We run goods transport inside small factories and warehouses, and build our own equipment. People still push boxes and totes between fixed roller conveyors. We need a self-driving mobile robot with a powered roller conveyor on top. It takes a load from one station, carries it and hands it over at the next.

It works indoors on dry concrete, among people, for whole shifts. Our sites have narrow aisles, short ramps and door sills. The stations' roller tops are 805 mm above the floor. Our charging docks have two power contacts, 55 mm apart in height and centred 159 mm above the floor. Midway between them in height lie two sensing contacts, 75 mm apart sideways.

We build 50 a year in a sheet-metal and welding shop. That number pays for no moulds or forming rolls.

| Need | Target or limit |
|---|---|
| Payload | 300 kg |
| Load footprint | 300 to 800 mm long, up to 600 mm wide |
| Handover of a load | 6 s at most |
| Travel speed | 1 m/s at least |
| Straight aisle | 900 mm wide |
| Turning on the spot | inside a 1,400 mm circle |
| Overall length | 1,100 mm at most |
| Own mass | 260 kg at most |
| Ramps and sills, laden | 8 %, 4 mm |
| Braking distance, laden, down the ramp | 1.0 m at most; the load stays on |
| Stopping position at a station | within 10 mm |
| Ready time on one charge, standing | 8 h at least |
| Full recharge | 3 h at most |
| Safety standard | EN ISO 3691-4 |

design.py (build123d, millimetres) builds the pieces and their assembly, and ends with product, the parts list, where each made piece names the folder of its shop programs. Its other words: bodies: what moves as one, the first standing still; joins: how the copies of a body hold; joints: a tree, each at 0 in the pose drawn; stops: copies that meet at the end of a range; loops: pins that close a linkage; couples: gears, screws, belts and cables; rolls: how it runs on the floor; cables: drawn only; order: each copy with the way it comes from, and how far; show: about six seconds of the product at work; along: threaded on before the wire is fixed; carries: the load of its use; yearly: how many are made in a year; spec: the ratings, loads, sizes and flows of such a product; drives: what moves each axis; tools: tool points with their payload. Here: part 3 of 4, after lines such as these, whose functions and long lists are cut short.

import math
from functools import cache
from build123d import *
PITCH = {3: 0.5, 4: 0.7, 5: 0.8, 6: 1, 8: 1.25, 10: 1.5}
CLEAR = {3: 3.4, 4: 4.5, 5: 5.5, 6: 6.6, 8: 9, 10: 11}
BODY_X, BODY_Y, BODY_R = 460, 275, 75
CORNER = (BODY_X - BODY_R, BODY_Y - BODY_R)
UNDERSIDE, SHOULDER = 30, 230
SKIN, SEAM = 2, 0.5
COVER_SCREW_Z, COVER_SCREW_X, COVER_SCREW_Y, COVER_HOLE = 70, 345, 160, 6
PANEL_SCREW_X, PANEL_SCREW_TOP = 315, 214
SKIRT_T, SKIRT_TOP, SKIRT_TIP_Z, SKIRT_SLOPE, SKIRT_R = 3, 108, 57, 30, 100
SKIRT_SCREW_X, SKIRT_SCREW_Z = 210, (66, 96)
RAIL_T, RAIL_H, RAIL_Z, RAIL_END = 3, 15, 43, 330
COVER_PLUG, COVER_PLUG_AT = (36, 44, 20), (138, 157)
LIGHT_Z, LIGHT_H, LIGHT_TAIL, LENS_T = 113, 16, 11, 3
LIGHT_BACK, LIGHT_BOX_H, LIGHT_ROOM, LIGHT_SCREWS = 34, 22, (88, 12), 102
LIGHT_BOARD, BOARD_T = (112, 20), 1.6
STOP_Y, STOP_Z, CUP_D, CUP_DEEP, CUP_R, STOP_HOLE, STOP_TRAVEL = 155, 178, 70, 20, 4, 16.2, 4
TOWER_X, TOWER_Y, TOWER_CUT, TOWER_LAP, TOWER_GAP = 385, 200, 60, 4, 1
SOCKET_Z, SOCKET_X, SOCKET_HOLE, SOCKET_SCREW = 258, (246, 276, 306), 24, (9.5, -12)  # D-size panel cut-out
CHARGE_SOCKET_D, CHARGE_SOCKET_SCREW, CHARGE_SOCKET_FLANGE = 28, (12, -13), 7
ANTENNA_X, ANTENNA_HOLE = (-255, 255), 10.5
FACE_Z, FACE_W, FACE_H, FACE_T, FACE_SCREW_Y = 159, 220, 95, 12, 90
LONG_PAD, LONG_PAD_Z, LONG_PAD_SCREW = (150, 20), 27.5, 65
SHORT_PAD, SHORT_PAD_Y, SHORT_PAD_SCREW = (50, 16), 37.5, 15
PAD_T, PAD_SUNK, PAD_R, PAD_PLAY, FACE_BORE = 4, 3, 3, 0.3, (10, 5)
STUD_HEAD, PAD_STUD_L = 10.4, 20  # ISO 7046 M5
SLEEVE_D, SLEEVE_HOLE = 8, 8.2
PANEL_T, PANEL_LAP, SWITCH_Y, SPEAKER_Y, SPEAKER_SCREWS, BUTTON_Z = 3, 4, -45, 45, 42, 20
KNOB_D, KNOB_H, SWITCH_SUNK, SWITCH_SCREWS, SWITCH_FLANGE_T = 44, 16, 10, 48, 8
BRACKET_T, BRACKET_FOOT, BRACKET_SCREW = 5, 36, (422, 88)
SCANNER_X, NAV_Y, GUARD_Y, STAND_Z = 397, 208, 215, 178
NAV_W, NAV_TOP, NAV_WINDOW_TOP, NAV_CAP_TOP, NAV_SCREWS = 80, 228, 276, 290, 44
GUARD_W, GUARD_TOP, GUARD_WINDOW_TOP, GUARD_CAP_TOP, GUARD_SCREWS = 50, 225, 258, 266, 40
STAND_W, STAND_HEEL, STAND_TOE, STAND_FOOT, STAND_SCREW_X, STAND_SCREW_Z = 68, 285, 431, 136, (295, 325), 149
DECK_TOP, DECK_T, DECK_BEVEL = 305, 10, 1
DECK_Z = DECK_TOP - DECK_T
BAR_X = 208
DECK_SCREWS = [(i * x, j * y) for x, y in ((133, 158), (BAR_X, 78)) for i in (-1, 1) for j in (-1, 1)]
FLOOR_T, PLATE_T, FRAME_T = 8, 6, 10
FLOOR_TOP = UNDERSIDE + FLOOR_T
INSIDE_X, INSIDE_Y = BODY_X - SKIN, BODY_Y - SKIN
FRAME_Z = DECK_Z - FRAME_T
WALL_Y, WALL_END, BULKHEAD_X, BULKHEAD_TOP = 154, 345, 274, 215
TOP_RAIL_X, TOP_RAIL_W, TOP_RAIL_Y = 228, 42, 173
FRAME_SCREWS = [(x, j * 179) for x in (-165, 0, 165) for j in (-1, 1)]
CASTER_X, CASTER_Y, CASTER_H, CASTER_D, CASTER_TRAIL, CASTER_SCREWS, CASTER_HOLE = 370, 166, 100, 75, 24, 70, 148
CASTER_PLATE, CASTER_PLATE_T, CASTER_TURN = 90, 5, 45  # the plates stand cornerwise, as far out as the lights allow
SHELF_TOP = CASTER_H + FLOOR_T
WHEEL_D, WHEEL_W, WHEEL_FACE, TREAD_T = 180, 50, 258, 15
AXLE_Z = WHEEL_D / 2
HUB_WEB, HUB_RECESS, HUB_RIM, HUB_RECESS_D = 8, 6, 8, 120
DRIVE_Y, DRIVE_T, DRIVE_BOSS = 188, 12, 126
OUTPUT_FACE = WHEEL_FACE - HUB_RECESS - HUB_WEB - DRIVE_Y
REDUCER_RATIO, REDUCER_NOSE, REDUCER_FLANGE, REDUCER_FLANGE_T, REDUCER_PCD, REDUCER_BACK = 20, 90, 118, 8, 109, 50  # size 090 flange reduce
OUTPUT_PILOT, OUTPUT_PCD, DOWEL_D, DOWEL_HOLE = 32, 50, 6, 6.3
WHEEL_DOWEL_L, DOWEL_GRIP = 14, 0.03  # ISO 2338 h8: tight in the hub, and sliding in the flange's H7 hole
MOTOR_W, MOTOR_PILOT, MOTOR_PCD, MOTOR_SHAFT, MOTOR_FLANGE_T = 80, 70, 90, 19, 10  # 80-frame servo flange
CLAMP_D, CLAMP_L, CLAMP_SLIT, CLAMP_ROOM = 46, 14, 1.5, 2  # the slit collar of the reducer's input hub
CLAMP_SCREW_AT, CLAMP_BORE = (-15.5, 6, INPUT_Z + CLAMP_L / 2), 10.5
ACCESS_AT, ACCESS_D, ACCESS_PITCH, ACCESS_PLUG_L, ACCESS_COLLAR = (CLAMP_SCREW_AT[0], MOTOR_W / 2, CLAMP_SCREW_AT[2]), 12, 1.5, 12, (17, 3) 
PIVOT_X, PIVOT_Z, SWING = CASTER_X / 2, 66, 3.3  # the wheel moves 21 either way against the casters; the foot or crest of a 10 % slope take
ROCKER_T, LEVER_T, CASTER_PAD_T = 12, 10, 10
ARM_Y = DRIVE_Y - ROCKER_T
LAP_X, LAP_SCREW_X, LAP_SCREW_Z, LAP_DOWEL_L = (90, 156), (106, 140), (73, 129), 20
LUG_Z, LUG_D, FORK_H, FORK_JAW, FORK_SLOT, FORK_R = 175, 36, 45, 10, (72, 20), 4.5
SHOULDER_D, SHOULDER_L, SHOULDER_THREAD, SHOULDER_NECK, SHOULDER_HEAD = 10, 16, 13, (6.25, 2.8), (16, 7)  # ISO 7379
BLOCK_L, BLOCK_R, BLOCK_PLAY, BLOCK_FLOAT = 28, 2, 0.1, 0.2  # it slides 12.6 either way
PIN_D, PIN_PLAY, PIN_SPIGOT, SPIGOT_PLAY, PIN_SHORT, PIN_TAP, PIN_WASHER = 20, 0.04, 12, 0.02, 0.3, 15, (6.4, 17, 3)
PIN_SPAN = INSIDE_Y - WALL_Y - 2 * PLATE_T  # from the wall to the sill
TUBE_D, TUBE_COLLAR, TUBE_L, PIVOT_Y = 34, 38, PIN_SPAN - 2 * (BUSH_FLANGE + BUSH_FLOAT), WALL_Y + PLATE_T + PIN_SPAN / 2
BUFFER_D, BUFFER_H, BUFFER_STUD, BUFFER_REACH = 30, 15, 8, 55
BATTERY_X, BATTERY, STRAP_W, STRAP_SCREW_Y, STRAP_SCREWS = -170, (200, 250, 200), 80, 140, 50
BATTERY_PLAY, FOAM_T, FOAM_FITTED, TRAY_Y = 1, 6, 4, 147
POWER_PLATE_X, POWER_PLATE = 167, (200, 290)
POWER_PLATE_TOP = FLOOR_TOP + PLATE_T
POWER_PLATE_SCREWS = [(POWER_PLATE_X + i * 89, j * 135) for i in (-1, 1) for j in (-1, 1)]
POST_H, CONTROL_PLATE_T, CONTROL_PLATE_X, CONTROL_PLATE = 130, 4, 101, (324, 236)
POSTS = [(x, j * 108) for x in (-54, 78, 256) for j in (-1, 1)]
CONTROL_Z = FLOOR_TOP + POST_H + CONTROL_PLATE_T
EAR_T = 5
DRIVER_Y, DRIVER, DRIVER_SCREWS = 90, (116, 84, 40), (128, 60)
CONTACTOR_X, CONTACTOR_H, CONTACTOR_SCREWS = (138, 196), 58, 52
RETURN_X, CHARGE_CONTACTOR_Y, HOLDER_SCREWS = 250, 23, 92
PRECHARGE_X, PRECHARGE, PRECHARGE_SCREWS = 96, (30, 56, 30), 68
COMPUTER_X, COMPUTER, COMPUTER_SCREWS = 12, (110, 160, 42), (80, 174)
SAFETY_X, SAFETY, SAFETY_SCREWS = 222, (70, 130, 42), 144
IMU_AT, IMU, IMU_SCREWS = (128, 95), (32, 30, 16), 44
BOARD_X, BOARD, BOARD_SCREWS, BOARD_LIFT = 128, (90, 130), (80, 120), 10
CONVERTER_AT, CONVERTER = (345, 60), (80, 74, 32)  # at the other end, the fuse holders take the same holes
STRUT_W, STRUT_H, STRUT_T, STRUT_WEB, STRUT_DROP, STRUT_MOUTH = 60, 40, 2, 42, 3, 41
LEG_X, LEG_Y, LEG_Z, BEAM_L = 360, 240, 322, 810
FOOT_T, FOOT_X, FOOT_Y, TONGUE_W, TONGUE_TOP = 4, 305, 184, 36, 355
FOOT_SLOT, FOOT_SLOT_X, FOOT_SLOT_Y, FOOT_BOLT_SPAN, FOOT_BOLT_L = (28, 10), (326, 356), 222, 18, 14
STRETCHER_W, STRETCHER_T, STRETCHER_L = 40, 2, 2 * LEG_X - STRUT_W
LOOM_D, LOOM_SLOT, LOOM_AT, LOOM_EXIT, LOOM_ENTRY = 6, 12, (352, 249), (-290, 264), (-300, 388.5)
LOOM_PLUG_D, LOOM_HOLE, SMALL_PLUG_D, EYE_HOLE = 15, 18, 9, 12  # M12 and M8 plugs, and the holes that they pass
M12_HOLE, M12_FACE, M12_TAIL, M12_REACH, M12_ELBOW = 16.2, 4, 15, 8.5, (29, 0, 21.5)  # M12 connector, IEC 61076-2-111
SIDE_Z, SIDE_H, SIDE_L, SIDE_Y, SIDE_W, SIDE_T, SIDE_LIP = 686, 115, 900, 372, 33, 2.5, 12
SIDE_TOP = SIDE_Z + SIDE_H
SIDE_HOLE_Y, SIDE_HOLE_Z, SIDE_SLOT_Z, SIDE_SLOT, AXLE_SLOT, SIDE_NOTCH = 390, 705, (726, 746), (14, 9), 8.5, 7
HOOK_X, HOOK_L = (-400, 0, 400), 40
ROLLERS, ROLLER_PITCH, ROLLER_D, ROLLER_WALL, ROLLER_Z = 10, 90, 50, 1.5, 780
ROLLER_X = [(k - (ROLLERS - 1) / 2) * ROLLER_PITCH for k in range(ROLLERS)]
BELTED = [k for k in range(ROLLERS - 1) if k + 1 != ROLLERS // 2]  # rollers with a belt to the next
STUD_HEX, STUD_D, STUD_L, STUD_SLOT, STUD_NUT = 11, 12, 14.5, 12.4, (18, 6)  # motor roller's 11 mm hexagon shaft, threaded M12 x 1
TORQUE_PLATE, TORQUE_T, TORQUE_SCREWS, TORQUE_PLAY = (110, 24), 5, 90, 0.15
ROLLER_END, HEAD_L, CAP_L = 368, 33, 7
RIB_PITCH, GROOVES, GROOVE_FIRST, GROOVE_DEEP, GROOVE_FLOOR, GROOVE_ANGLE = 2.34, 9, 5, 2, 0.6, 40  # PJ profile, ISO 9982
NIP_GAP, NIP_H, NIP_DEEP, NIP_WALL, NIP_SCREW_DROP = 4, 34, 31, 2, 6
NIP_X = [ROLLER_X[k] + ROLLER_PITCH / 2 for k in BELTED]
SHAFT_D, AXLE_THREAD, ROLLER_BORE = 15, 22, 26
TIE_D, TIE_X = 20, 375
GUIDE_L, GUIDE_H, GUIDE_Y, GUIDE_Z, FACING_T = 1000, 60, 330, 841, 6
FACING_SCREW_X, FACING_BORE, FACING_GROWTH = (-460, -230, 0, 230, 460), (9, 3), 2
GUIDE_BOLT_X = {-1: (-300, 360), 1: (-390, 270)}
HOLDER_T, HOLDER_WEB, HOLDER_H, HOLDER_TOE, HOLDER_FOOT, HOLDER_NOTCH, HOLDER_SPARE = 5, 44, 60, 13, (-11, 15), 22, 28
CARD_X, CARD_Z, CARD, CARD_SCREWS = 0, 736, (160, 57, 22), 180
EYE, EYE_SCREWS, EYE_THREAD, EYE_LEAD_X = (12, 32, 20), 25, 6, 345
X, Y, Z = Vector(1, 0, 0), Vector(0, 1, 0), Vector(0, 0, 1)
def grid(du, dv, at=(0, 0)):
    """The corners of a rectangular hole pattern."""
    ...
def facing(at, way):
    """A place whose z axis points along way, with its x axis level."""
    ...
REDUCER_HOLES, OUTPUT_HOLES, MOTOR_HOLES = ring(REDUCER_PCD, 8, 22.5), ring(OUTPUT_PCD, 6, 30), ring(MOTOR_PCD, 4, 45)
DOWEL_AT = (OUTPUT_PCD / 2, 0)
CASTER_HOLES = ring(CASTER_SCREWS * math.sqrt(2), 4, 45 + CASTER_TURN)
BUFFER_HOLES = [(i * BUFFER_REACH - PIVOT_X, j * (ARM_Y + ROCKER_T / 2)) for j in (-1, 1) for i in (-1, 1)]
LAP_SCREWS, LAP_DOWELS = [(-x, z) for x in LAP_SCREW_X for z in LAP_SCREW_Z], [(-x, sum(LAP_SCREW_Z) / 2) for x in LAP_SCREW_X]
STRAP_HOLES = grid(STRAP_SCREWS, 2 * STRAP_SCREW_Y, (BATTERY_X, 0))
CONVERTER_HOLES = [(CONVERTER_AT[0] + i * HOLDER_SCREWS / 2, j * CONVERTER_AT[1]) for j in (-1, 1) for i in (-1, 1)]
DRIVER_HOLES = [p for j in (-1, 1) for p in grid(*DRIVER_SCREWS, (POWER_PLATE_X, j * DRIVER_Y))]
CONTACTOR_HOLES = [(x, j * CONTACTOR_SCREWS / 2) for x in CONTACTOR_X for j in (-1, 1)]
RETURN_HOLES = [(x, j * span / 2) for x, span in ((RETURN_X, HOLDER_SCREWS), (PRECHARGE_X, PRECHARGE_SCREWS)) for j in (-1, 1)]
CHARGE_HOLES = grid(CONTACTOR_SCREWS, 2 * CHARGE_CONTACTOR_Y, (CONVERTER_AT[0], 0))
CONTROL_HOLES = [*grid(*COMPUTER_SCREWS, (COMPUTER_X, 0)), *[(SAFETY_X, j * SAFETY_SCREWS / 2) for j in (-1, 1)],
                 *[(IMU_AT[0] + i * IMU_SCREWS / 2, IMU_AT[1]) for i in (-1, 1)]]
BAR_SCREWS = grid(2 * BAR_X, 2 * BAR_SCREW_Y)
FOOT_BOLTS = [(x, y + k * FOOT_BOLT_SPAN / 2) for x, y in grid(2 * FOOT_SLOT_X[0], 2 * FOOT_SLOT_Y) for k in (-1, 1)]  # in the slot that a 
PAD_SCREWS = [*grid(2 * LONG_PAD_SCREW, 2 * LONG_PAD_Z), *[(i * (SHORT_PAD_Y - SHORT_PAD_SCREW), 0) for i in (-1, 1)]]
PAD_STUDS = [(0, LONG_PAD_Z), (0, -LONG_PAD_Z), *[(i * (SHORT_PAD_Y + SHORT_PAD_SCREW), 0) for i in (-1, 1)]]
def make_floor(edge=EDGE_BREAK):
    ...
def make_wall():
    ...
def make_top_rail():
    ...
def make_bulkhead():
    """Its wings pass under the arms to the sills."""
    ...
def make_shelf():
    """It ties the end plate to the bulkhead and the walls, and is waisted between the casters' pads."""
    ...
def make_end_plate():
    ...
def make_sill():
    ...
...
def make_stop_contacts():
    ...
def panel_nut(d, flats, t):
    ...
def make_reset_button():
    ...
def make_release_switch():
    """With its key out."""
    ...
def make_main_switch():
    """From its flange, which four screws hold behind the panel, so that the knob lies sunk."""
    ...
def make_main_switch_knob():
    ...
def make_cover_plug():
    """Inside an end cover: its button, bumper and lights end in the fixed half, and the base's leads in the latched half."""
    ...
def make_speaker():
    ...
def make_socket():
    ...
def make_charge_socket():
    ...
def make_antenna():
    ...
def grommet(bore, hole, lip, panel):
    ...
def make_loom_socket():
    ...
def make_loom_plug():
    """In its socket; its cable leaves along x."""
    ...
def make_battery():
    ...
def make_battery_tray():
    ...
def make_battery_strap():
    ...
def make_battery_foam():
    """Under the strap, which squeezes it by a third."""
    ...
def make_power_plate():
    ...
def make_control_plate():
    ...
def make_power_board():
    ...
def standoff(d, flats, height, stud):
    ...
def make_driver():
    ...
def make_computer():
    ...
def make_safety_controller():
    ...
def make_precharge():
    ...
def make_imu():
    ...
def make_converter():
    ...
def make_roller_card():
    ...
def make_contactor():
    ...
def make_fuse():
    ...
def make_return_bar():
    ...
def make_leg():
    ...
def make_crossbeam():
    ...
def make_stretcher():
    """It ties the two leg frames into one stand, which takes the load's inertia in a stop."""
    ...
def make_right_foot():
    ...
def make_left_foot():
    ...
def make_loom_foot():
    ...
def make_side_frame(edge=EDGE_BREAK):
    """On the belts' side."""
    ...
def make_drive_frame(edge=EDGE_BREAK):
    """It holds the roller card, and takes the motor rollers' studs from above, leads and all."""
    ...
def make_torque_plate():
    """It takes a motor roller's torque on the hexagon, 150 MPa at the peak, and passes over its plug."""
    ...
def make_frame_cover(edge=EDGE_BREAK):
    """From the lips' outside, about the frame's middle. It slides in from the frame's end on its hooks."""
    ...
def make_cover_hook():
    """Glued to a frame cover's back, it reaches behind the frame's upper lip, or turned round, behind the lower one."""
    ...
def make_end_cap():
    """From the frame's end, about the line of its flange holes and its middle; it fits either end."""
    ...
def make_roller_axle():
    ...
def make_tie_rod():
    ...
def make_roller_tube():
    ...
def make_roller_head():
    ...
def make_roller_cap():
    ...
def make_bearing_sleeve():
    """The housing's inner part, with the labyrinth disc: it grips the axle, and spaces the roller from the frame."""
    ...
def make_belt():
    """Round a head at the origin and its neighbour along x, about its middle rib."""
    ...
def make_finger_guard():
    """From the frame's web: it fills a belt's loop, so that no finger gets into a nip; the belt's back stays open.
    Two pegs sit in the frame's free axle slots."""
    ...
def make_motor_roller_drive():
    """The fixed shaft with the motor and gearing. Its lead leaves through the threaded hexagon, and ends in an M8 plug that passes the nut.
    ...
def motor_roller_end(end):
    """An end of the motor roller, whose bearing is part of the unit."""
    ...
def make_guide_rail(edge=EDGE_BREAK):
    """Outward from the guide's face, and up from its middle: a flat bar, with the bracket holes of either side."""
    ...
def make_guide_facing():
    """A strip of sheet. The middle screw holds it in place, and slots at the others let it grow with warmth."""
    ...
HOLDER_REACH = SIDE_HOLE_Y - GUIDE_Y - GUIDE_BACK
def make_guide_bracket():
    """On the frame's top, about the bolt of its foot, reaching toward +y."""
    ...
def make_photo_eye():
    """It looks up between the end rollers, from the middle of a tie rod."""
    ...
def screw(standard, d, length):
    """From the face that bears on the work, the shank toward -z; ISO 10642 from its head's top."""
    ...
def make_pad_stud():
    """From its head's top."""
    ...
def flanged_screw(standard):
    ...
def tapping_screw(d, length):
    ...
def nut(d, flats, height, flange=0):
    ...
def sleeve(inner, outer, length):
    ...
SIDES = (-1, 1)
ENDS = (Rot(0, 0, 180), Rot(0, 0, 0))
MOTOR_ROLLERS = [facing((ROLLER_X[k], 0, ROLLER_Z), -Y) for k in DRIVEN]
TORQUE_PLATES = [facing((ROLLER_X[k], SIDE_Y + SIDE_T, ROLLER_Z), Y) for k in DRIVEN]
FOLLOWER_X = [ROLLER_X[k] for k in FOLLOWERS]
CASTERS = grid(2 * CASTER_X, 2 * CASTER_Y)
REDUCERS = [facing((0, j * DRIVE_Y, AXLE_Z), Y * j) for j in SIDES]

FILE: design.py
MOTORS = [at * Pos(0, 0, -REDUCER_BACK) for at in REDUCERS]
WHEELS = [facing((0, j * WHEEL_FACE, AXLE_Z), Y * j) for j in SIDES]
PIVOTS = [facing((i * PIVOT_X, j * PIVOT_Y, PIVOT_Z), Y * j) for i in SIDES for j in SIDES]
LUGS = [facing((0, j * DRIVE_Y, LUG_Z), -Y * j) for j in SIDES]
LIGHTS = [end * at for end in ENDS for at in (Location((*CORNER, LIGHT_Z)), Location((CORNER[0], -CORNER[1], LIGHT_Z), -90))]
LIGHT_BOARDS = [at * Location(LIGHT_PLANE) * Pos(0, 0, -BOARD_T) for at in LIGHTS]
STOPS = [end * facing((BODY_X - CUP_DEEP, -STOP_Y, STOP_Z), X) for end in ENDS]
CHARGE_FACE = ENDS[0] * facing((BODY_X, 0, FACE_Z), X)
PAD_FACE = CHARGE_FACE * Pos(0, 0, PAD_T - PAD_SUNK)
PANEL_FACE = facing((INSIDE_X, 0, FACE_Z), X)

SPEAKER = PANEL_FACE * Pos(SPEAKER_Y, 0, -PANEL_T)
MAIN_SWITCH = PANEL_FACE * Pos(SWITCH_Y, 0, -PANEL_T - SWITCH_SUNK)
RESET, RELEASE = PANEL_FACE * Pos(0, BUTTON_Z, 0), PANEL_FACE * Pos(0, -BUTTON_Z, 0)
COVER_PLUGS = [end * facing((INSIDE_X, *COVER_PLUG_AT), -X) for end in ENDS]
NAVS = [end * Pos(SCANNER_X, NAV_Y, STAND_Z) for end in ENDS]
GUARDS = [end * Pos(SCANNER_X, -GUARD_Y, STAND_Z) for end in ENDS]
SOCKETS = [facing((x, -TOWER_Y, SOCKET_Z), -Y) for x in SOCKET_X]
CHARGE_SOCKET = Location(Plane((-TOWER_X, 0, SOCKET_Z), -Y, -X))
ANTENNAS = [facing((x, TOWER_Y, SOCKET_Z), Y) for x in ANTENNA_X]
BATTERY_AT = Pos(BATTERY_X, 0, FLOOR_TOP + SKIN)
BOARD_AT = Pos(BOARD_X, 0, CONTROL_Z + BOARD_LIFT)
CHARGE_CONTACTORS = [Location((-CONVERTER_AT[0], j * CHARGE_CONTACTOR_Y, SHELF_TOP), -90 * j) for j in (1, -1)]
PRECHARGE_AT = Pos(PRECHARGE_X, 0, POWER_PLATE_TOP)
BELTS = [facing((ROLLER_X[k], GROOVE_FIRST - ROLLER_END + RIB_PITCH * (1, GROOVES - 2)[k % 2], ROLLER_Z), Y) for k in BELTED]
GUIDES = [end * Pos(0, GUIDE_Y, GUIDE_Z) for end in ENDS]
HOLDERS = [Location((x, j * SIDE_HOLE_Y, SIDE_TOP), 90 + 90 * j) for j in SIDES for x in GUIDE_BOLT_X[j]]
GUIDE_BOLTS = [at * facing((0, HOLDER_REACH - HOLDER_T, GUIDE_Z - SIDE_TOP), -Y) for at in HOLDERS]
BEAM_BOLTS = grid(2 * LEG_X, 2 * SIDE_HOLE_Y)
CARD_AT = facing((CARD_X, SIDE_Y + SIDE_T, CARD_Z), Y)
EYES = [Pos(i * (TIE_X - TIE_D / 2 - EYE[0] / 2), 0, SIDE_SLOT_Z[0]) for i in SIDES]
FUSE_HOLDERS = [Location((-CONVERTER_AT[0], j * CONVERTER_AT[1], SHELF_TOP), -90) for j in SIDES]
LOOM_SOCKET = Location(Plane((LOOM_EXIT[0], TOWER_Y, LOOM_EXIT[1]), -X, Y))


def diagonal(place, hole):
    return [place * Pos(i * hole[0], i * hole[1], 0) for i in SIDES]


if __name__ == "__main__":
    floor, wall, top_rail, bulkhead, shelf, end_plate, sill = make_floor(), make_wall(), make_top_rail(), make_bulkhead(), make_shelf(), make_end_plate(), make_sill()
    caster_plate, caster_fork, caster_wheels = make_caster_plate(), make_caster_fork(), make_caster_wheels()
    rocker_plate, lever_plate, drive_plate, caster_pad, rocker_tube = make_rocker_plate(), make_lever_plate(), make_drive_plate(), make_caster_pad(), make_rocker_tube()
    bush, pin, block, shoulder_screw, buffer = make_bush(), make_pivot_pin(), make_slide_block(), make_shoulder_screw(), make_buffer()
    housing, sun, output, reducer_plug, hub, tread = make_reducer_housing(), make_reducer_input(), make_reducer_output(), make_reducer_plug(), make_hub(), make_tread()
    motor, rotor, brake, encoder = make_motor_case(), make_motor_rotor(), make_motor_brake(), make_motor_encoder()
    driver, contactor, converter, face_bracket = make_driver(), make_contactor(), make_converter(), make_face_bracket()
    nav_stand, guard_stand = make_scanner_stand(), make_obstacle_stand()
    nav_body, nav_window, nav_cap, guard_body, guard_head = make_nav_body(), make_nav_window(), make_nav_cap(), make_guard_body(), make_guard_head()
    long_pad, short_pad, socket, antenna = make_long_pad(), make_short_pad(), make_socket(), make_antenna()
    cover_wall, cover_top, cup, side_panel, bumper_rail, bumper = make_cover_wall(), make_cover_top(), make_stop_cup(), make_side_panel(), make_bumper_rail(), make_bumper()
    stop_body, stop_legend, stop_head, stop_contacts = make_stop_body(), make_stop_legend(), make_stop_head(), make_stop_contacts()
    skirt, lens, light_box, light_board, deck_bar, stretcher = make_skirt(), make_lens(), make_light_box(), make_light_board(), make_deck_bar(), make_stretcher()
    leg, beam, right_foot, frame_cover, end_cap, torque_plate = make_leg(), make_crossbeam(), make_right_foot(), make_frame_cover(), make_end_cap(), make_torque_plate()
    axle, tube, head, plug, bearing_sleeve, belt, tie = make_roller_axle(), make_roller_tube(), make_roller_head(), make_roller_cap(), make_bearing_sleeve(), make_belt(), make_tie_rod()
    roller_drive, driven_head, driven_cap = make_motor_roller_drive(), motor_roller_end(head), motor_roller_end(plug)
    fuse, pad_stud, cover_plug = make_fuse(), make_pad_stud(), make_cover_plug()
    guide_rail, guide_facing, holder, finger_guard, eye, cover_hook = make_guide_rail(), make_guide_facing(), make_guide_bracket(), make_finger_guard(), make_photo_eye(), make_cover_hook()
    cap_screw = {(d, n): screw("ISO4762", d, n) for d, n in ((3, 6), (3, 16), (4, 10), (4, 12), (4, 16), (5, 12), (5, 16), (5, 20), (6, 12), (6, 16), (6, 20), (8, 12), (10, 25))}
    button = {(d, n): screw("ISO7380", d, n) for d, n in ((3, 6), (3, 8), (4, 8), (4, 20), (5, 10), (6, 16), (8, 20))}
    sunk = {(d, n): screw("ISO10642", d, n) for d, n in ((4, 10), (4, 12), (5, 16), (8, 20))}
    bolt, tapping, guard_screw = screw("ISO4017", 8, 16), tapping_screw(2.9, 9.5), tapping_screw(4.2, 16)
    flange_nut, small_lock_nut, stud_nut = nut(8, 13, 8, flange=17.9), nut(4, 7, 5), nut(5, 8, 4.7)
    button_nut, antenna_nut, flange_bolt, foot_bolt, dowel = panel_nut(16, 21, 4), panel_nut(10, 15, 3), flanged_screw("ISO4017"), flanged_screw("ISO7380"), sleeve(0, DOWEL_D, WHEEL_DOWEL_L)
    lap_dowel, pin_washer = sleeve(0, DOWEL_D, LAP_DOWEL_L), sleeve(*PIN_WASHER)
    pad_sleeve, eye_grommet = sleeve(5.3, SLEEVE_D, FACE_T - PAD_SUNK), grommet(4, EYE_HOLE, EYE_HOLE + 3, SIDE_T)
    post, board_spacer, panel_spacer = standoff(5, 8, POST_H, 7), standoff(3, 5.5, BOARD_LIFT, 6), sleeve(5.3, 10, FACE_T - SKIN - PANEL_T)
    switch_spacer, torque_nut, roller_nut = sleeve(4.3, 8, SWITCH_SUNK), nut(6, 10, 6, flange=14.2), nut(STUD_D, *STUD_NUT)

    assembly = Compound(children=[
        Pos(0, 0, UNDERSIDE) * floor,  # Floor-1
        *[end * Pos(BULKHEAD_X, 0, 0) * bulkhead for end in ENDS],  # Bulkhead
        *[end * Pos(INSIDE_X, 0, 0) * end_plate for end in ENDS],  # End plate
        *[end * Pos(0, 0, CASTER_H) * shelf for end in ENDS],  # Shelf
        *[end * Pos(0, j * (INSIDE_Y - PLATE_T / 2), 0) * sill for end in ENDS for j in SIDES],  # Sill
        *[Pos(0, j * (WALL_Y + PLATE_T / 2), 0) * wall for j in SIDES],  # Wall
        *[end * Pos(0, TOP_RAIL_Y, FRAME_Z - FRAME_T) * top_rail for end in ENDS],  # Top rail

        *[Pos(*p, FLOOR_TOP) * buffer for p in BUFFER_HOLES],  # Buffer
        *[Pos(0, j * (ARM_Y + ROCKER_T / 2), 0) * rocker_plate for j in SIDES],  # Rocker plate
        *[Pos(0, j * (ARM_Y + LEVER_T / 2), 0) * lever_plate for j in SIDES],  # Lever plate
        *[at * rocker_tube for at in PIVOTS],  # Rocker tube
        *[Location((x, y, CASTER_H), 180 * (y < 0)) * caster_pad for x, y in CASTERS],  # Caster pad
        *[at * facing((0, 0, k * TUBE_L / 2), Z * k) * bush for at in PIVOTS for k in SIDES],  # Pivot bush
        *[facing((x, j * ARM_Y, z), Y * j) * lap_dowel for j in SIDES for x, z in LAP_DOWELS],  # Lap dowel
        *[at * Pos(0, 0, -PIN_SPAN / 2) * pin for at in PIVOTS],  # Pivot pin
        *[at * facing((0, 0, WALL_Y - PIVOT_Y), -Z) * pin_washer for at in PIVOTS],  # Pin washer
        *[at * facing((0, 0, WALL_Y - PIVOT_Y - PIN_WASHER[2]), -Z) * button[6, 16] for at in PIVOTS],  # Pin screw
        *[Location((x, y, 0), CASTER_TURN) * caster_plate for x, y in CASTERS],  # Caster plate
        *[Pos(x, y, 0) * caster_fork for x, y in CASTERS],  # Caster fork
        *[facing((x + CASTER_TRAIL, y, CASTER_D / 2), Y) * caster_wheels for x, y in CASTERS],  # Caster wheels
        *[facing((x + u, y + v, CASTER_H - CASTER_PLATE_T), -Z) * flange_bolt for x, y in CASTERS for u, v in CASTER_HOLES],  # Caster bolt

        *[Pos(0, j * (DRIVE_Y + DRIVE_T / 2), 0) * drive_plate for j in SIDES],  # Drive plate
        *[facing((x, j * (DRIVE_Y + DRIVE_T), z), Y * j) * cap_screw[10, 25] for j in SIDES for x, z in LAP_SCREWS],  # Lap screw
        *[at * Pos(0, 0, BLOCK_FLOAT / 2) * block for at in LUGS],  # Slide block
        *[at * shoulder_screw for at in LUGS],  # Shoulder screw
        *[at * housing for at in REDUCERS],  # Reducer housing
        *[at * sun for at in REDUCERS],  # Reducer input
        *[at * output for at in REDUCERS],  # Reducer output
        *[at * facing((*p, -REDUCER_FLANGE_T), -Z) * cap_screw[5, 20] for at in REDUCERS for p in REDUCER_HOLES],  # Reducer screw
        *[at * motor for at in MOTORS],  # Motor stator
        *[at * rotor for at in MOTORS],  # Motor rotor
        *[at * brake for at in MOTORS],  # Motor brake
        *[at * encoder for at in MOTORS],  # Motor encoder
        *[at * facing((*p, -MOTOR_FLANGE_T), -Z) * cap_screw[6, 20] for at in MOTORS for p in MOTOR_HOLES],  # Motor screw
        *[at * facing(CLAMP_SCREW_AT, Y) * cap_screw[6, 16] for at in REDUCERS],  # Clamp screw
        *[at * facing(ACCESS_AT, Y) * reducer_plug for at in REDUCERS],  # Reducer plug
        *[at * Pos(*DOWEL_AT, -HUB_RECESS - WHEEL_DOWEL_L) * dowel for at in WHEELS],  # Wheel dowel
        *[at * hub for at in WHEELS],  # Hub
        *[at * tread for at in WHEELS],  # Tread
        *[at * Pos(*p, -HUB_RECESS) * cap_screw[6, 16] for at in WHEELS for p in OUTPUT_HOLES],  # Wheel screw

        Pos(BATTERY_X, 0, FLOOR_TOP) * make_battery_tray(),  # Battery tray-1
        BATTERY_AT * make_battery(),  # Battery-1
        BATTERY_AT * make_battery_strap(),  # Battery strap-1
        BATTERY_AT * Pos(0, 0, BATTERY[2] + FOAM_FITTED) * make_battery_foam(),  # Battery foam-1
        *[Pos(*p, FLOOR_TOP + 2 * SKIN) * cap_screw[8, 12] for p in STRAP_HOLES],  # Strap screw
        Pos(0, 0, FLOOR_TOP) * make_power_plate(),  # Power plate-1
        *[Pos(POWER_PLATE_X, j * DRIVER_Y, POWER_PLATE_TOP) * driver for j in SIDES],  # Servo driver
        *[Pos(x, 0, POWER_PLATE_TOP) * contactor for x in CONTACTOR_X],  # Drive contactor
        Pos(RETURN_X, 0, POWER_PLATE_TOP) * make_return_bar(),  # Return bar-1
        PRECHARGE_AT * make_precharge(),  # Precharge unit-1
        *[Pos(*p, POWER_PLATE_TOP + EAR_T) * cap_screw[4, 10] for p in DRIVER_HOLES + CONTACTOR_HOLES + RETURN_HOLES],  # Power unit screw
        *[Pos(*p, POWER_PLATE_TOP) * cap_screw[5, 12] for p in POWER_PLATE_SCREWS],  # Power plate screw
        *[Pos(*p, FLOOR_TOP) * post for p in POSTS],  # Post
        Pos(0, 0, CONTROL_Z) * make_control_plate(),  # Control plate-1
        *[Pos(*p, CONTROL_Z) * cap_screw[5, 12] for p in POSTS],  # Post screw
        Pos(COMPUTER_X, 0, CONTROL_Z) * make_computer(),  # Navigation computer-1
        Pos(SAFETY_X, 0, CONTROL_Z) * make_safety_controller(),  # Safety controller-1
        Pos(*IMU_AT, CONTROL_Z) * make_imu(),  # Inertial sensor-1
        *[Pos(*p, CONTROL_Z + EAR_T) * cap_screw[4, 10] for p in CONTROL_HOLES],  # Control unit screw
        *[BOARD_AT * Pos(*p, -BOARD_LIFT) * board_spacer for p in grid(*BOARD_SCREWS)],  # Board spacer
        BOARD_AT * make_power_board(),  # Power board-1
        *[BOARD_AT * Pos(*p, BOARD_T) * button[3, 6] for p in grid(*BOARD_SCREWS)],  # Board screw
        *[Pos(CONVERTER_AT[0], j * CONVERTER_AT[1], SHELF_TOP) * converter for j in SIDES],  # Converter
        *[at * contactor for at in CHARGE_CONTACTORS],  # Charge contactor
        FUSE_HOLDERS[0] * fuse,  # Main fuse-1
        FUSE_HOLDERS[1] * fuse,  # Charge fuse-1
        *[end * Pos(*p, SHELF_TOP + EAR_T) * cap_screw[4, 10] for end, holes in zip(ENDS, (CONVERTER_HOLES + CHARGE_HOLES, CONVERTER_HOLES)) for p in holes],  # Shelf unit screw

        *[end * nav_stand for end in ENDS],  # Scanner stand
        *[end * guard_stand for end in ENDS],  # Obstacle stand
        *[facing((i * x, j * WALL_Y, STAND_SCREW_Z), -Y * j) * cap_screw[5, 12] for j in SIDES for i in SIDES for x in STAND_SCREW_X],  # Stand screw
        *[at * nav_body for at in NAVS],  # Navigation scanner
        *[at * nav_window for at in NAVS],  # Navigation scanner window
        *[at * nav_cap for at in NAVS],  # Navigation scanner cap
        *[at * facing((*p, -BRACKET_T), -Z) * cap_screw[4, 12] for at in NAVS for p in grid(NAV_SCREWS, NAV_SCREWS)],  # Navigation scanner screw
        *[at * guard_body for at in GUARDS],  # Obstacle scanner
        *[at * guard_head for at in GUARDS],  # Obstacle scanner head
        *[at * facing((i * GUARD_SCREWS / 2, 0, -BRACKET_T), -Z) * cap_screw[4, 12] for at in GUARDS for i in SIDES],  # Obstacle scanner screw
        *[end * face_bracket for end in ENDS],  # Face bracket
        *[end * Pos(BRACKET_SCREW[0], j * BRACKET_SCREW[1], SHELF_TOP + BRACKET_T) * cap_screw[6, 12] for end in ENDS for j in SIDES],  # Face bracket screw
        CHARGE_FACE * make_charging_plate(),  # Charging plate-1
        *[PAD_FACE * Pos(0, j * LONG_PAD_Z, 0) * long_pad for j in SIDES],  # Long pad
        *[PAD_FACE * end * Pos(SHORT_PAD_Y, 0, 0) * short_pad for end in ENDS],  # Short pad
        *[PAD_FACE * Pos(*p, 0) * sunk[4, 12] for p in PAD_SCREWS],  # Pad screw
        *[PAD_FACE * Pos(*p, 0) * pad_stud for p in PAD_STUDS],  # Pad stud
        *[CHARGE_FACE * Pos(*p, -FACE_T) * pad_sleeve for p in PAD_STUDS],  # Pad sleeve
        *[CHARGE_FACE * facing((*p, -FACE_T), -Z) * stud_nut for p in PAD_STUDS],  # Pad nut
        *[CHARGE_FACE * Pos(j * FACE_SCREW_Y, 0, -FACE_BORE[1]) * cap_screw[5, 12] for j in SIDES],  # Charging plate screw
        PANEL_FACE * make_control_panel(),  # Control panel-1
        MAIN_SWITCH * make_main_switch(),  # Main switch-1
        MAIN_SWITCH * make_main_switch_knob(),  # Main switch knob-1
        *[MAIN_SWITCH * Pos(*p, 0) * switch_spacer for p in grid(SWITCH_SCREWS, SWITCH_SCREWS)],  # Switch spacer
        *[PANEL_FACE * Pos(*p, 0) * button[4, 20] for p in grid(SWITCH_SCREWS, SWITCH_SCREWS, (SWITCH_Y, 0))],  # Switch screw
        RESET * make_reset_button(),  # Reset button-1
        RESET * facing((0, 0, -PANEL_T), -Z) * button_nut,  # Reset button nut-1
        RELEASE * make_release_switch(),  # Brake release switch-1
        RELEASE * facing((0, 0, -PANEL_T), -Z) * button_nut,  # Brake release nut-1
        SPEAKER * make_speaker(),  # Speaker-1
        *[SPEAKER * facing((*p, -3), -Z) * cap_screw[3, 6] for p in grid(SPEAKER_SCREWS, SPEAKER_SCREWS)],  # Speaker screw
        *[PANEL_FACE * facing((j * FACE_SCREW_Y, 0, -PANEL_T), -Z) * panel_spacer for j in SIDES],  # Panel spacer
        *[PANEL_FACE * Pos(j * FACE_SCREW_Y, 0, 0) * cap_screw[5, 16] for j in SIDES],  # Control panel screw

        *[end * side_panel for end in ENDS],  # Side panel
        *[facing((i * PANEL_SCREW_X, j * BODY_Y, z), Y * j) * button[5, 10] for j in SIDES for i in SIDES for z in (COVER_SCREW_Z, PANEL_SCREW_TOP)],  # Side panel screw
        *[end * Pos(0, INSIDE_Y, 0) * skirt for end in ENDS],  # Skirt
        *[facing((i * SKIRT_SCREW_X, j * (INSIDE_Y + SKIRT_T), z), Y * j) * sunk[4, 10] for j in SIDES for i in SIDES for z in SKIRT_SCREW_Z],  # Skirt screw
        *[end * cover_wall for end in ENDS],  # Cover wall
        *[end * Pos(0, 0, SHOULDER) * cover_top for end in ENDS],  # Cover top
        *[at * cup for at in STOPS],  # Stop cup
        *[at * stop_body for at in STOPS],  # Stop button
        *[at * stop_legend for at in STOPS],  # Stop button legend
        *[at * stop_head for at in STOPS],  # Stop button head
        *[at * facing((0, 0, -SKIN), -Z) * button_nut for at in STOPS],  # Stop button nut
        *[at * stop_contacts for at in STOPS],  # Stop button contacts
        *[at * light_box for at in LIGHTS],  # Light box
        *[at * lens for at in LIGHTS],  # Lens
        *[at * light_board for at in LIGHT_BOARDS],  # Light board
        *[at * facing((i * LIGHT_SCREWS / 2, 0, 0), -Z) * tapping for at in LIGHT_BOARDS for i in SIDES],  # Light screw
        *[at * cover_plug for at in COVER_PLUGS],  # Cover plug
        *[end * facing((BODY_X, j * COVER_SCREW_Y, COVER_SCREW_Z), X) * button[5, 10] for end in ENDS for j in SIDES],  # Cover end screw
        *[facing((i * COVER_SCREW_X, j * BODY_Y, COVER_SCREW_Z), Y * j) * button[5, 10] for j in SIDES for i in SIDES],  # Cover side screw
        *[end * bumper_rail for end in ENDS],  # Bumper rail
        *[end * facing(at, way) * sunk[4, 12] for end in ENDS for at, way in rail_screws()],  # Rail screw
        *[end * facing(at, -way) * Pos(0, 0, RAIL_T + SKIN) * small_lock_nut for end in ENDS for at, way in rail_screws()],  # Rail nut
        *[end * bumper for end in ENDS],  # Bumper

        Pos(0, 0, FRAME_Z) * make_deck_frame(),  # Deck frame-1
        make_tower_front(),  # Tower front-1
        ENDS[0] * make_tower_rear(),  # Tower rear-1
        *[facing(at + Z * (FRAME_Z + FRAME_T / 2), way) * button[4, 8] for at, way in tower_screws()],  # Tower screw
        *[at * socket for at in SOCKETS],  # Service socket
        SOCKETS[1] * Pos(0, 0, -SKIN) * make_socket_plate(),  # Socket plate-1
        *[p * button[3, 8] for at in SOCKETS for p in diagonal(at * Pos(0, 0, 2), SOCKET_SCREW)],  # Socket screw
        CHARGE_SOCKET * make_charge_socket(),  # Charging socket-1
        *[p * button[3, 8] for p in diagonal(CHARGE_SOCKET, CHARGE_SOCKET_SCREW)],  # Charging socket screw
        *[at * antenna for at in ANTENNAS],  # Antenna
        *[at * facing((0, 0, -SKIN), -Z) * antenna_nut for at in ANTENNAS],  # Antenna nut
        LOOM_SOCKET * make_loom_socket(),  # Loom socket-1
        LOOM_SOCKET * facing((0, 0, -SKIN), -Z) * panel_nut(16, 19, 3),  # Loom socket nut-1
        LOOM_SOCKET * make_loom_plug(),  # Loom plug-1
        *[Pos(i * BAR_X, 0, FRAME_Z) * deck_bar for i in SIDES],  # Deck bar
        *[Pos(*p, DECK_Z) * sunk[8, 20] for p in FRAME_SCREWS + BAR_SCREWS],  # Deck frame screw
        Pos(0, 0, DECK_Z) * make_deck(),  # Deck-1
        *[Pos(*p, DECK_TOP) * sunk[5, 16] for p in DECK_SCREWS],  # Deck screw

        *[end * Pos(0, 0, DECK_TOP) * right_foot for end in ENDS],  # Right foot
        ENDS[0] * Pos(0, 0, DECK_TOP) * make_loom_foot(),  # Loom foot-1
        Pos(0, 0, DECK_TOP) * make_left_foot(),  # Left foot-1

        Pos(-LOOM_AT[0], LOOM_AT[1], DECK_TOP + FOOT_T) * grommet(LOOM_D + 0.4, CLEAR[8], 11.5, FOOT_T),  # Foot grommet-1
        *[end * Location(Plane((LEG_X + STRUT_H / 2, j * LEG_Y, LEG_Z), Z, -X)) * leg for end in ENDS for j in (1, -1)],  # Leg
        *[Location(Plane((i * LEG_X, -BEAM_L / 2, SIDE_Z), Y, -Z)) * beam for i in SIDES],  # Crossbeam
        *[Pos(0, j * LEG_Y, SIDE_Z - STRETCHER_W / 2) * stretcher for j in SIDES],  # Stretcher
        *[Pos(*p, DECK_TOP + FOOT_T) * foot_bolt for p in FOOT_BOLTS],  # Foot bolt
        ENDS[0] * make_side_frame(),  # Side frame-1
        make_drive_frame(),  # Drive frame-1
        Pos(*LOOM_ENTRY, SIDE_Z + SIDE_T) * grommet(LOOM_D + 0.4, LOOM_HOLE, LOOM_HOLE + 4, SIDE_T),  # Frame grommet-1
        *[facing((i * EYE_LEAD_X, SIDE_Y, SIDE_HOLE_Z), -Y) * eye_grommet for i in SIDES],  # Eye grommet
        *[facing((*p, SIDE_Z - STRUT_T), -Z) * bolt for p in BEAM_BOLTS],  # Beam bolt
        *[Pos(*p, SIDE_Z + SIDE_T) * flange_nut for p in BEAM_BOLTS],  # Beam nut
        *[end * facing((TIE_X, 0, SIDE_SLOT_Z[0]), Y) * tie for end in ENDS],  # Tie rod
        *[facing((i * TIE_X, j * (SIDE_Y + SIDE_T), SIDE_SLOT_Z[0]), Y * j) * button[8, 20] for j in SIDES for i in SIDES],  # Tie screw
        *[facing((x, 0, ROLLER_Z), Y) * axle for x in FOLLOWER_X],  # Roller axle
        *[facing((x, HEAD_L - ROLLER_END, ROLLER_Z), Y) * tube for x in FOLLOWER_X],  # Roller tube
        *[facing((x, -ROLLER_END, ROLLER_Z), -Y) * head for x in FOLLOWER_X],  # Roller head
        *[facing((x, ROLLER_END, ROLLER_Z), Y) * plug for x in FOLLOWER_X],  # Roller cap
        *[facing((x, -ROLLER_END, ROLLER_Z), -Y) * bearing_sleeve for x in FOLLOWER_X],  # Head sleeve
        *[facing((x, ROLLER_END, ROLLER_Z), Y) * bearing_sleeve for x in FOLLOWER_X],  # Cap sleeve
        *[at * roller_drive for at in MOTOR_ROLLERS],  # Motor roller drive
        *[at * Pos(0, 0, CAP_L - ROLLER_END) * tube for at in MOTOR_ROLLERS],  # Motor roller tube
        *[at * Pos(0, 0, ROLLER_END) * driven_head for at in MOTOR_ROLLERS],  # Motor roller head
        *[at * facing((0, 0, -ROLLER_END), -Z) * driven_cap for at in MOTOR_ROLLERS],  # Motor roller cap
        *[facing((x, -SIDE_Y - SIDE_T, ROLLER_Z), -Y) * button[8, 20] for x in ROLLER_X],  # Left axle screw
        *[facing((x, SIDE_Y + SIDE_T, ROLLER_Z), Y) * button[8, 20] for x in FOLLOWER_X],  # Right axle screw
        *[at * torque_plate for at in TORQUE_PLATES],  # Torque plate
        *[at * Pos(i * TORQUE_SCREWS / 2, 0, TORQUE_T) * cap_screw[6, 16] for at in TORQUE_PLATES for i in SIDES],  # Torque plate screw
        *[at * facing((i * TORQUE_SCREWS / 2, 0, -SIDE_T), -Z) * torque_nut for at in TORQUE_PLATES for i in SIDES],  # Torque plate nut
        *[at * Pos(0, 0, TORQUE_T) * roller_nut for at in TORQUE_PLATES],  # Motor roller nut
        *[at * belt for at in BELTS],  # Belt
        *[facing((x, -SIDE_Y, ROLLER_Z), Y) * finger_guard for x in NIP_X],  # Finger guard
        *[facing((x, -SIDE_Y - SIDE_T, ROLLER_Z - NIP_SCREW_DROP), -Y) * guard_screw for x in NIP_X],  # Finger guard screw
        CARD_AT * make_roller_card(),  # Roller card-1
        *[CARD_AT * Pos(i * CARD_SCREWS / 2, 0, EAR_T) * cap_screw[4, 16] for i in SIDES],  # Card screw
        *[CARD_AT * facing((i * CARD_SCREWS / 2, 0, -SIDE_T), -Z) * small_lock_nut for i in SIDES],  # Card nut
        *[at * eye for at in EYES],  # Photo eye
        *[at * facing((-i * EYE[0] / 2, j * EYE_SCREWS / 2, 0), -X * i) * cap_screw[3, 16] for i, at in zip(SIDES, EYES) for j in SIDES],  # Eye screw
        *[at * holder for at in HOLDERS],  # Guide bracket
        *[at * Pos(0, 0, HOLDER_T) * bolt for at in HOLDERS],  # Bracket bolt
        *[at * facing((0, 0, -SIDE_T), -Z) * flange_nut for at in HOLDERS],  # Bracket nut
        *[at * guide_rail for at in GUIDES],  # Guide rail
        *[at * guide_facing for at in GUIDES],  # Guide facing
        *[at * facing((x, FACING_BORE[1], 0), -Y) * button[4, 8] for at in GUIDES for x in FACING_SCREW_X],  # Facing screw
        *[at * cap_screw[6, 12] for at in GUIDE_BOLTS],  # Guide bolt
        *[end * Pos(0, SIDE_Y + SIDE_W, SIDE_Z + SIDE_H / 2) * frame_cover for end in ENDS],  # Frame cover
        *[end * Pos(x, SIDE_Y + SIDE_W, SIDE_Z + SIDE_H / 2) * Rot(0, turn, 0) * cover_hook for end in ENDS for turn in (0, 180) for x in HOOK_X],  # Cover hook
        *[end * Pos(0, SIDE_HOLE_Y, SIDE_Z + SIDE_H / 2) * Rot(0, turn, 0) * Pos(SIDE_L / 2, 0, 0) * end_cap for end in ENDS for turn in (0, 180)],  # End cap
    ])


# ---------------------------------------------------------------- product

def of(name, first=1, last=None):
    """The names of copies first to last of a piece."""
    return [f"{name}-{k}" for k in range(first, (last or first) + 1)]


def share(name, count, k):
    """The kth set of count copies."""
    return of(name, count * (k - 1) + 1, count * k)


def each(k, *names):
    return [f"{name}-{k}" for name in names]


def put(copies, way=Z, travel=40):
    return {"put": copies, "from": tuple(way), "travel": travel}


def led(copies, *moves):
    """Put in by several straight moves, given from its place outward."""
    return {"put": copies, "path": [tuple(move) for move in moves]}


def aside(name, first, *steps):
    return {"group": name, "steps": [{"put": first}, *steps]}


def group(name, way, travel, first, *steps):
    """Built aside on its first copies, then put in as one."""
    return [aside(name, first, *steps), put([f"@{name}"], way, travel)]


def made(material, finish, *names, **more):
    return {name: {"folder": name.lower().replace(" ", "_"), "material": material, "finish": finish, **more} for name in names}


def bought(what, *names, **more):
    return {name: {"bought": what, **more} for name in names}


def unit(what, *parts):
    """A bought unit's parts: name, material, finish, grams, and any threads."""
    return {name: {"bought": what, "material": material, "finish": finish, "grams": grams, **({"threads": threads} if threads else {})} for name, material, finish, grams, *threads in parts}


def thread(d, z0, z1, at=(0, 0), male=False, pitch=None):
    return {"male": male, "d": d, "pitch": pitch or PITCH[d], "from": [*at, z0], "to": [*at, z1]}


def cross_thread(d, at, y0, y1, pitch=None):
    """A tapped hole along y, through that point."""
    return {"male": False, "d": d, "pitch": pitch or PITCH[d], "from": [at[0], y0, at[2]], "to": [at[0], y1, at[2]]}


S235, DC01, ACETAL, ALUMINIUM = "mild steel S235", "steel DC01", "acetal (POM)", "aluminium 6061-T6"
WHITE, BLACK, CHASSIS, ZINC, BRIGHT = "#f2f2f2 paint", "#2a2a2a paint", "#d9dbde paint", "#b4c4d2 paint", "zinc steel"
HANDS = {1: "left", 2: "right"}
FRAMES = {1: "Side frame-1", 2: "Drive frame-1"}
FEET = {1: ["Right foot-1", "Loom foot-1"], 2: ["Right foot-2", "Left foot-1"]}
ARMS = {1: ("left rocker", "Rocker plate-1"), 2: ("right rocker", "Rocker plate-2"), 3: ("left lever", "Lever plate-1"), 4: ("right lever", "Lever plate-2")}  # body and plate over each caster

PIECES = {
    **made(S235, CHASSIS, "Floor", "Bulkhead", "End plate", "Shelf", "Sill", "Wall", "Top rail", "Deck frame", "Deck bar", "Rocker plate", "Lever plate", "Rocker tube", "Caster pad"),
    **made(S235, "#454545 paint", "Deck"),
    **made(S235, BRIGHT, "Drive plate", "Scanner stand", "Obstacle stand", "Face bracket", "Socket plate", "Roller axle", "Torque plate"),
    **made(S235, "#e6e8ea steel", "Roller tube", "Tie rod"),
    **made(S235, ZINC, "Right foot", "Left foot", "Loom foot", "Stretcher", "Guide bracket"),
    **made(DC01, ZINC, "Side frame", "Drive frame"),
    **made(DC01, BRIGHT, "Battery tray", "Battery strap"),
    **made(DC01, WHITE, "Cover wall", "Cover top", "Stop cup", "Side panel", "Tower front", "Tower rear"),
    **made(DC01, BLACK, "Skirt"),
    **made("steel C45", "steel", "Pivot pin"),
    **made("phosphor bronze", "bronze", "Slide block"),
    **made(ALUMINIUM, "aluminium", "Power plate", "Control plate"),
    **made("aluminium 5052-H32", "aluminium", "Bumper rail"),
    **made("aluminium 5052-H32", BLACK, "Control panel"),
    **made("aluminium 6063-T6", "#ececec aluminium", "Guide rail"),
    **made("HDPE", "#02a160 plastic", "Guide facing"),
    **made("aluminium 5052-H32", ZINC, "Frame cover"),
    **made("PA12", "#b4c4d2 plastic", "End cap"),
    **made("PA12", "white plastic", "Light box", "Finger guard", "Cover hook"),
    **made("acrylic", "#08f408 plastic", "Lens"),
    **made(ACETAL, "black plastic", "Charging plate"),
    **made("copper", "copper", "Long pad", "Short pad"),
    **made("FR4", "green plastic", "Power board", "Light board"),
    # The channel is bought bare, and is coated with the welded stand
    **unit("perforated conveyor support channel 60 x 40 x 2, steel, 30 mm pitch, cut to 362", ("Leg", "steel", ZINC, 750)),
    **unit("perforated conveyor support channel 60 x 40 x 2, steel, 30 mm pitch, cut to 810", ("Crossbeam", "steel", ZINC, 1680)),
    **unit("twin-wheel swivel caster 75 mm, 100 high, polyurethane, 250 kg", ("Caster plate", "steel", BRIGHT, 450), ("Caster fork", "steel", BRIGHT, 420), ("Caster wheels", "polyurethane on iron", "#3190ee plastic", 620)),
    **unit("drive wheel 180 x 50, 92 Shore A polyurethane cast and bonded on an aluminium hub, 500 kg, for a 6 x M6 reducer flange",
           ("Hub", "aluminium", "aluminium", 770), ("Tread", "polyurethane", "#3190ee rubber", 465)),
    **unit("planetary wheel reducer 090, two stages, 20:1, 130 N m, flange output on two bearings, 4 kN radial, lip seal, clamping hub for a keyed 19 shaft",
           ("Reducer housing", "steel", "blackened steel", 3210, *[thread(6, -REDUCER_BACK, 14 - REDUCER_BACK, p) for p in MOTOR_HOLES],
            cross_thread(ACCESS_D, ACCESS_AT, ACCESS_AT[1], ACCESS_AT[1] - ACCESS_PLUG_L - 2 * ACCESS_PITCH, ACCESS_PITCH)),
           ("Reducer input", "steel", "steel", 240, cross_thread(6, CLAMP_SCREW_AT, -CLAMP_SLIT / 2, -CLAMP_L)),
           ("Reducer output", "steel", "steel", 540, *[thread(6, OUTPUT_FACE, OUTPUT_FACE - 12, p) for p in OUTPUT_HOLES])),
    **unit("servo motor 80 frame, 48 V 750 W 20 A, 2.39 N m, 3000 rpm, with 24 V 10 W spring brake 2.4 N m and two-channel encoder",
           ("Motor stator", "aluminium", BLACK, 1800), ("Motor rotor", "steel", "steel", 700), ("Motor brake", "steel", "#55585c paint", 600), ("Motor encoder", "pa6", "#c0281e plastic", 100)),
    **unit("motor roller 50 mm, 24 V 80 W brushless, planetary 67:1, 7.2 N m, Hall sensors, spring brake 12 N m at the tube, PJ head, 11 mm hexagon M12 x 1, lead with M8 plug",
           ("Motor roller drive", "steel", "steel", 1900, thread(8, SIDE_Y, SIDE_Y - AXLE_THREAD), thread(STUD_D, -SIDE_Y - SIDE_T, -SIDE_Y - STUD_L, male=True, pitch=1)),
           ("Motor roller tube", "steel", "#e6e8ea steel", 1250), ("Motor roller head", "pa6", "black plastic", 90), ("Motor roller cap", "pa6", "black plastic", 60)),
    **unit("conveyor roller drive head for 50 x 1.5 tube, PJ, 9 grooves, serrated press-in spigot, with sealed 6002 bearing for a 15 axle",
           ("Roller head", "pa6", "black plastic", 85), ("Head sleeve", "pa6", "black plastic", 12)),
    **unit("conveyor roller bearing housing for 50 x 1.5 tube, serrated press-in spigot, with sealed 6002 bearing for a 15 axle",
           ("Roller cap", "pa6", "black plastic", 55), ("Cap sleeve", "pa6", "black plastic", 12)),
    **unit("rubber stop buffer 30 x 15, 70 Shore A, bonded to a steel plate with a stud M8 x 8", ("Buffer", "rubber", "black rubber", 24, thread(8, -BUFFER_STUD, 0, male=True))),
    **unit("elastic ribbed belt 3 PJ 314", ("Belt", "rubber", "black rubber", 7)),
    **unit("LiFePO4 battery 48 V 40 Ah with BMS protection, thermistor, shunt and precharge", ("Battery", "steel", "#1f4e8c paint", 22000)),
    **unit("servo driver 48 V 25 A, 60 A peak, CANopen, safe torque off, separate 24 V logic and brake supply, brake output with two-channel release input", ("Servo driver", "aluminium", BLACK, 550)),
    **unit("DC contactor 100 A, coil 24 V 4 W, with mirror contact", ("Drive contactor", "pa6", "black plastic", 200)),
    **unit("DC contactor 50 A, coil 24 V 4 W, with auxiliary contact", ("Charge contactor", "pa6", "black plastic", 190)),
    **unit("bolt-in fuse 60 A 58 V in its holder", ("Main fuse", "pa6", "#c0281e plastic", 90)),
    **unit("bolt-in fuse 20 A 58 V in its holder", ("Charge fuse", "pa6", "#c0281e plastic", 90)),
    **unit("precharge unit 48 V: relay with mirror contact, coil 24 V 1 W, 22 ohm 25 W resistor and fuse", ("Precharge unit", "aluminium", "aluminium", 110)),
    **unit("bus bar 100 A, six studs, on an insulating base", ("Return bar", "pa6", "black plastic", 130)),
    **unit("DC-DC converter 48 V to 24 V 12 A, with input fuse and current limit", ("Converter", "aluminium", "aluminium", 300)),
    **unit("navigation computer 24 V 30 W with motion controller, CAN and 2.4 / 5.8 GHz Wi-Fi", ("Navigation computer", "aluminium", "#30343a paint", 1000)),
    **unit("safety controller 24 V 5 W, two channels, with speed monitor and delayed outputs", ("Safety controller", "pa6", "yellow plastic", 350)),
    **unit("inertial sensor, six axes, 5 V 0.3 W", ("Inertial sensor", "aluminium", "#d9731a paint", 40)),
    **unit("two-zone conveyor control card 24 V, 2 x 4 A, 12 A peak, with CAN, two brake outputs and two sensor inputs", ("Roller card", "ABS", "grey plastic", 150)),
    **unit("diffuse photo-electric sensor 24 V 0.5 W", ("Photo eye", "ABS", "black plastic", 20)),
    **unit("navigation laser scanner 360 deg, 24 V 8 W", ("Navigation scanner", "aluminium", "#2b2523 paint", 450, *[thread(4, 0, 8, p) for p in grid(NAV_SCREWS, NAV_SCREWS)]),
           ("Navigation scanner window", "PC", "#9e3a3a plastic", 120), ("Navigation scanner cap", "ABS", "#2b2523 plastic", 60)),
    **unit("obstacle laser scanner 270 deg, 24 V 4 W, two safety outputs", ("Obstacle scanner", "aluminium", "#3190ee paint", 130, *[thread(4, 0, 8, (i * GUARD_SCREWS / 2, 0)) for i in SIDES]),
           ("Obstacle scanner head", "PC", "#262626 plastic", 60)),
    **unit("safety edge 25 x 15, EPDM with switch strip, 8k2, formed to a U", ("Bumper", "rubber", "#2a2a2a rubber", 280)),
    **unit("emergency stop switch M16, flat 30 mm mushroom with legend disc, twist release, 2 NC, 24 V 2 A", ("Stop button", "pa6", "white plastic", 6, thread(16, -9.5, -0.5, male=True, pitch=1)), ("Stop button legend", "pa6", "#d6c437 plastic", 1),
           ("Stop button head", "pa6", "red plastic", 6), ("Stop button nut", "pa6", "grey plastic", 2, thread(16, 0, 4, pitch=1)), ("Stop button contacts", "pa6", "grey plastic", 6)),
    **unit("push button 16 mm, 24 V 2 A, 1 NO", ("Reset button", "stainless steel", "#2060c0 plastic", 15, thread(16, -12, -0.5, male=True, pitch=1)), ("Reset button nut", "brass", "nickel", 5, thread(16, 0, 4, pitch=1))),
    **unit("key switch 16 mm, spring return, key free at rest only, 24 V 2 A, 2 NO", ("Brake release switch", "stainless steel", "nickel", 25, thread(16, -12, -0.5, male=True, pitch=1)), ("Brake release nut", "brass", "nickel", 5, thread(16, 0, 4, pitch=1))),
    **unit("rotary main switch 63 A 60 V DC, four-screw flange 48 x 48", ("Main switch", "pa6", "grey plastic", 140, *[thread(4, 0, -SWITCH_FLANGE_T, p) for p in grid(SWITCH_SCREWS, SWITCH_SCREWS)]), ("Main switch knob", "pa6", "red plastic", 15)),
    **unit("latching keyed connector, 8 poles, 24 V 3 A, in a self-adhesive holder", ("Cover plug", "pa6", "grey plastic", 22)),
    **unit("warning sounder 24 V 3 W, 52 mm flange, 85 dB", ("Speaker", "steel", BRIGHT, 105)),
    **unit("RJ45 feed-through socket, D-size flange", ("Service socket", "pa6", "#333333 plastic", 18)),
    **unit("charging socket 2-pole 60 V 20 A, with two pilot contacts and cap", ("Charging socket", "pa6", "#333333 plastic", 40, *[thread(3, -SKIN, -SKIN - CHARGE_SOCKET_FLANGE, (i * CHARGE_SOCKET_SCREW[0], i * CHARGE_SOCKET_SCREW[1])) for i in SIDES])),
    **unit("puck antenna 2.4 / 5.8 GHz, M10 stud", ("Antenna", "ABS", "black plastic", 20, thread(10, -10, 0, male=True, pitch=1)), ("Antenna nut", "brass", "nickel", 3, thread(10, 0, 3, pitch=1))),
    **unit("circular connector M12 L, 4 pins, panel, front mount, 63 V, 12 A", ("Loom socket", "brass", "nickel", 21, thread(16, -M12_TAIL, 0, male=True, pitch=1.5), thread(12, M12_FACE - M12_REACH - 0.5, M12_FACE, pitch=1)),
           ("Loom socket nut", "brass", "nickel", 3, thread(16, 0, 3, pitch=1.5))),
    **unit("circular cable plug M12 L, 4 pins, angled, 63 V, 12 A", ("Loom plug", "pa6", "black plastic", 23, thread(12, M12_FACE - M12_REACH, M12_FACE, male=True, pitch=1))),  # only its ring turns
    **bought("slit rubber grommet for a 9 mm hole, 9 x 6.4, 4 mm panel", "Foot grommet", material="rubber", finish="black rubber", grams=0.5, flexible=True),
    **bought("slit rubber grommet for an 18 mm hole, 18 x 6.4, 2.5 mm panel", "Frame grommet", material="rubber", finish="black rubber", grams=2.4, flexible=True),
    **bought("slit rubber grommet for a 12 mm hole, 12 x 4, 2.5 mm panel", "Eye grommet", material="rubber", finish="black rubber", grams=1.1, flexible=True),
    **unit("self-adhesive EPDM foam pad 70 x 230 x 6", ("Battery foam", "foam", "black rubber", 14)),
    **unit("flanged composite bush 20 x 23 x 16.5, flange 30", ("Pivot bush", "mild steel strip with sintered bronze and PTFE lining", "tin-plated steel", 16)),
    **unit("shoulder screw 10 x 16, M8, ISO 7379, 12.9", ("Shoulder screw", "alloy steel 12.9", "blackened steel", 24.1, thread(8, -SHOULDER_NECK[1], -SHOULDER_THREAD, male=True))),
    **unit("screw plug DIN908 M12x1.5, steel, hexagon socket 6", ("Reducer plug", S235, BRIGHT, 13.4, thread(ACCESS_D, -1.5 * ACCESS_PITCH, -ACCESS_PLUG_L, male=True, pitch=ACCESS_PITCH))),
    **unit("heavy washer DIN 7349, 6.4 x 17 x 3", ("Pin washer", "steel", BRIGHT, 4.6)),
    **unit("countersunk screw M5 x 20, cross recess PH2, ISO 7046, brass", ("Pad stud", "brass", "brass", 3.4, thread(5, -PAD_STUD_L, (5 - STUD_HEAD) / 2, male=True))),
    **unit("steel hexagon pillar M5 x 130, male-female", ("Post", "steel", BRIGHT, 55, thread(5, -7, 0, male=True), thread(5, POST_H, POST_H - 11))),
    **unit("brass board pillar M3 x 10, male-female", ("Board spacer", "brass", "brass", 2, thread(3, -6, 0, male=True), thread(3, BOARD_LIFT, BOARD_LIFT - 7))),
    **unit("spacer sleeve 5.3 x 10 x 7, aluminium", ("Panel spacer", "aluminium", "aluminium", 1)),
    **unit("spacer sleeve 5.3 x 8 x 9, brass", ("Pad sleeve", "brass", "brass", 2)),
    **unit("spacer sleeve 4.3 x 8 x 10, aluminium", ("Switch spacer", "aluminium", "aluminium", 1)),
    **bought("serrated flange nut M8, class 8, zinc plated, DIN 6923", "Beam nut", "Bracket nut", material="steel", finish=BRIGHT, grams=8, threads=[thread(8, 0, 8)]),
    **bought("serrated flange nut M6, class 8, zinc plated, DIN 6923", "Torque plate nut", material="steel", finish=BRIGHT, grams=3.5, threads=[thread(6, 0, 6)]),
    **bought("low-head serrated flange bolt M8 x 14, class 8.8, zinc plated", "Caster bolt", material="steel", finish=BRIGHT, grams=13, threads=[thread(8, -FOOT_BOLT_L, 0, male=True)]),
    **bought("flanged button head socket screw M8 x 14, class 10.9, zinc plated", "Foot bolt", material="steel", finish=BRIGHT, grams=10, threads=[thread(8, -FOOT_BOLT_L, 0, male=True)]),
    # Machine screws that have no lock nut or serrated flange carry a thread-locking patch, DIN 267-28.
    **bought("ISO4762 M3x6", "Speaker screw"), **bought("ISO4762 M3x16", "Eye screw"), **bought("ISO4762 M4x12", "Navigation scanner screw", "Obstacle scanner screw"),
    **bought("ISO4762 M4x10", "Power unit screw", "Control unit screw", "Shelf unit screw"), **bought("ISO4762 M4x16", "Card screw"),
    **bought("ISO4762 M5x12", "Power plate screw", "Post screw", "Stand screw"), **bought("ISO4762 M5x12", "Charging plate screw", finish=BRIGHT),
    **bought("ISO4762 M5x16", "Control panel screw"), **bought("ISO4762 M5x20", "Reducer screw"),
    **bought("ISO4762 M6x12", "Face bracket screw"), **bought("ISO4762 M6x16", "Wheel screw", "Clamp screw", "Torque plate screw"), **bought("ISO4762 M6x20", "Motor screw"), **bought("ISO4762 M8x12", "Strap screw"),
    **bought("ISO7380 M3x6", "Board screw", finish=BRIGHT), **bought("ISO7380 M3x8", "Socket screw", "Charging socket screw", finish=BRIGHT), **bought("ISO7380 M4x8", "Tower screw", "Facing screw", finish=BRIGHT),
    **bought("ISO7380 M5x10", "Side panel screw", "Cover end screw", "Cover side screw", finish=BRIGHT), **bought("ISO7380 M8x20", "Tie screw", "Left axle screw", "Right axle screw"),
    **bought("ISO10642 M4x10", "Skirt screw", finish=BRIGHT), **bought("ISO10642 M4x12", "Pad screw", "Rail screw", finish=BRIGHT), **bought("ISO10642 M5x16", "Deck screw", finish=BRIGHT),
    **bought("ISO10642 M8x20", "Deck frame screw"), **bought("ISO4762 M10x25", "Lap screw"), **bought("ISO7380 M6x16", "Pin screw"),
    **bought("ISO4017 M8x16", "Beam bolt", "Bracket bolt", finish=BRIGHT), **bought("ISO4762 M6x12", "Guide bolt", finish=BRIGHT),
    **bought("ISO4032 M5", "Pad nut", finish="brass"), **bought("ISO10511 M4", "Rail nut", "Card nut"), **bought("ISO2338 6x14", "Wheel dowel"), **bought("ISO2338 6x20", "Lap dowel"),
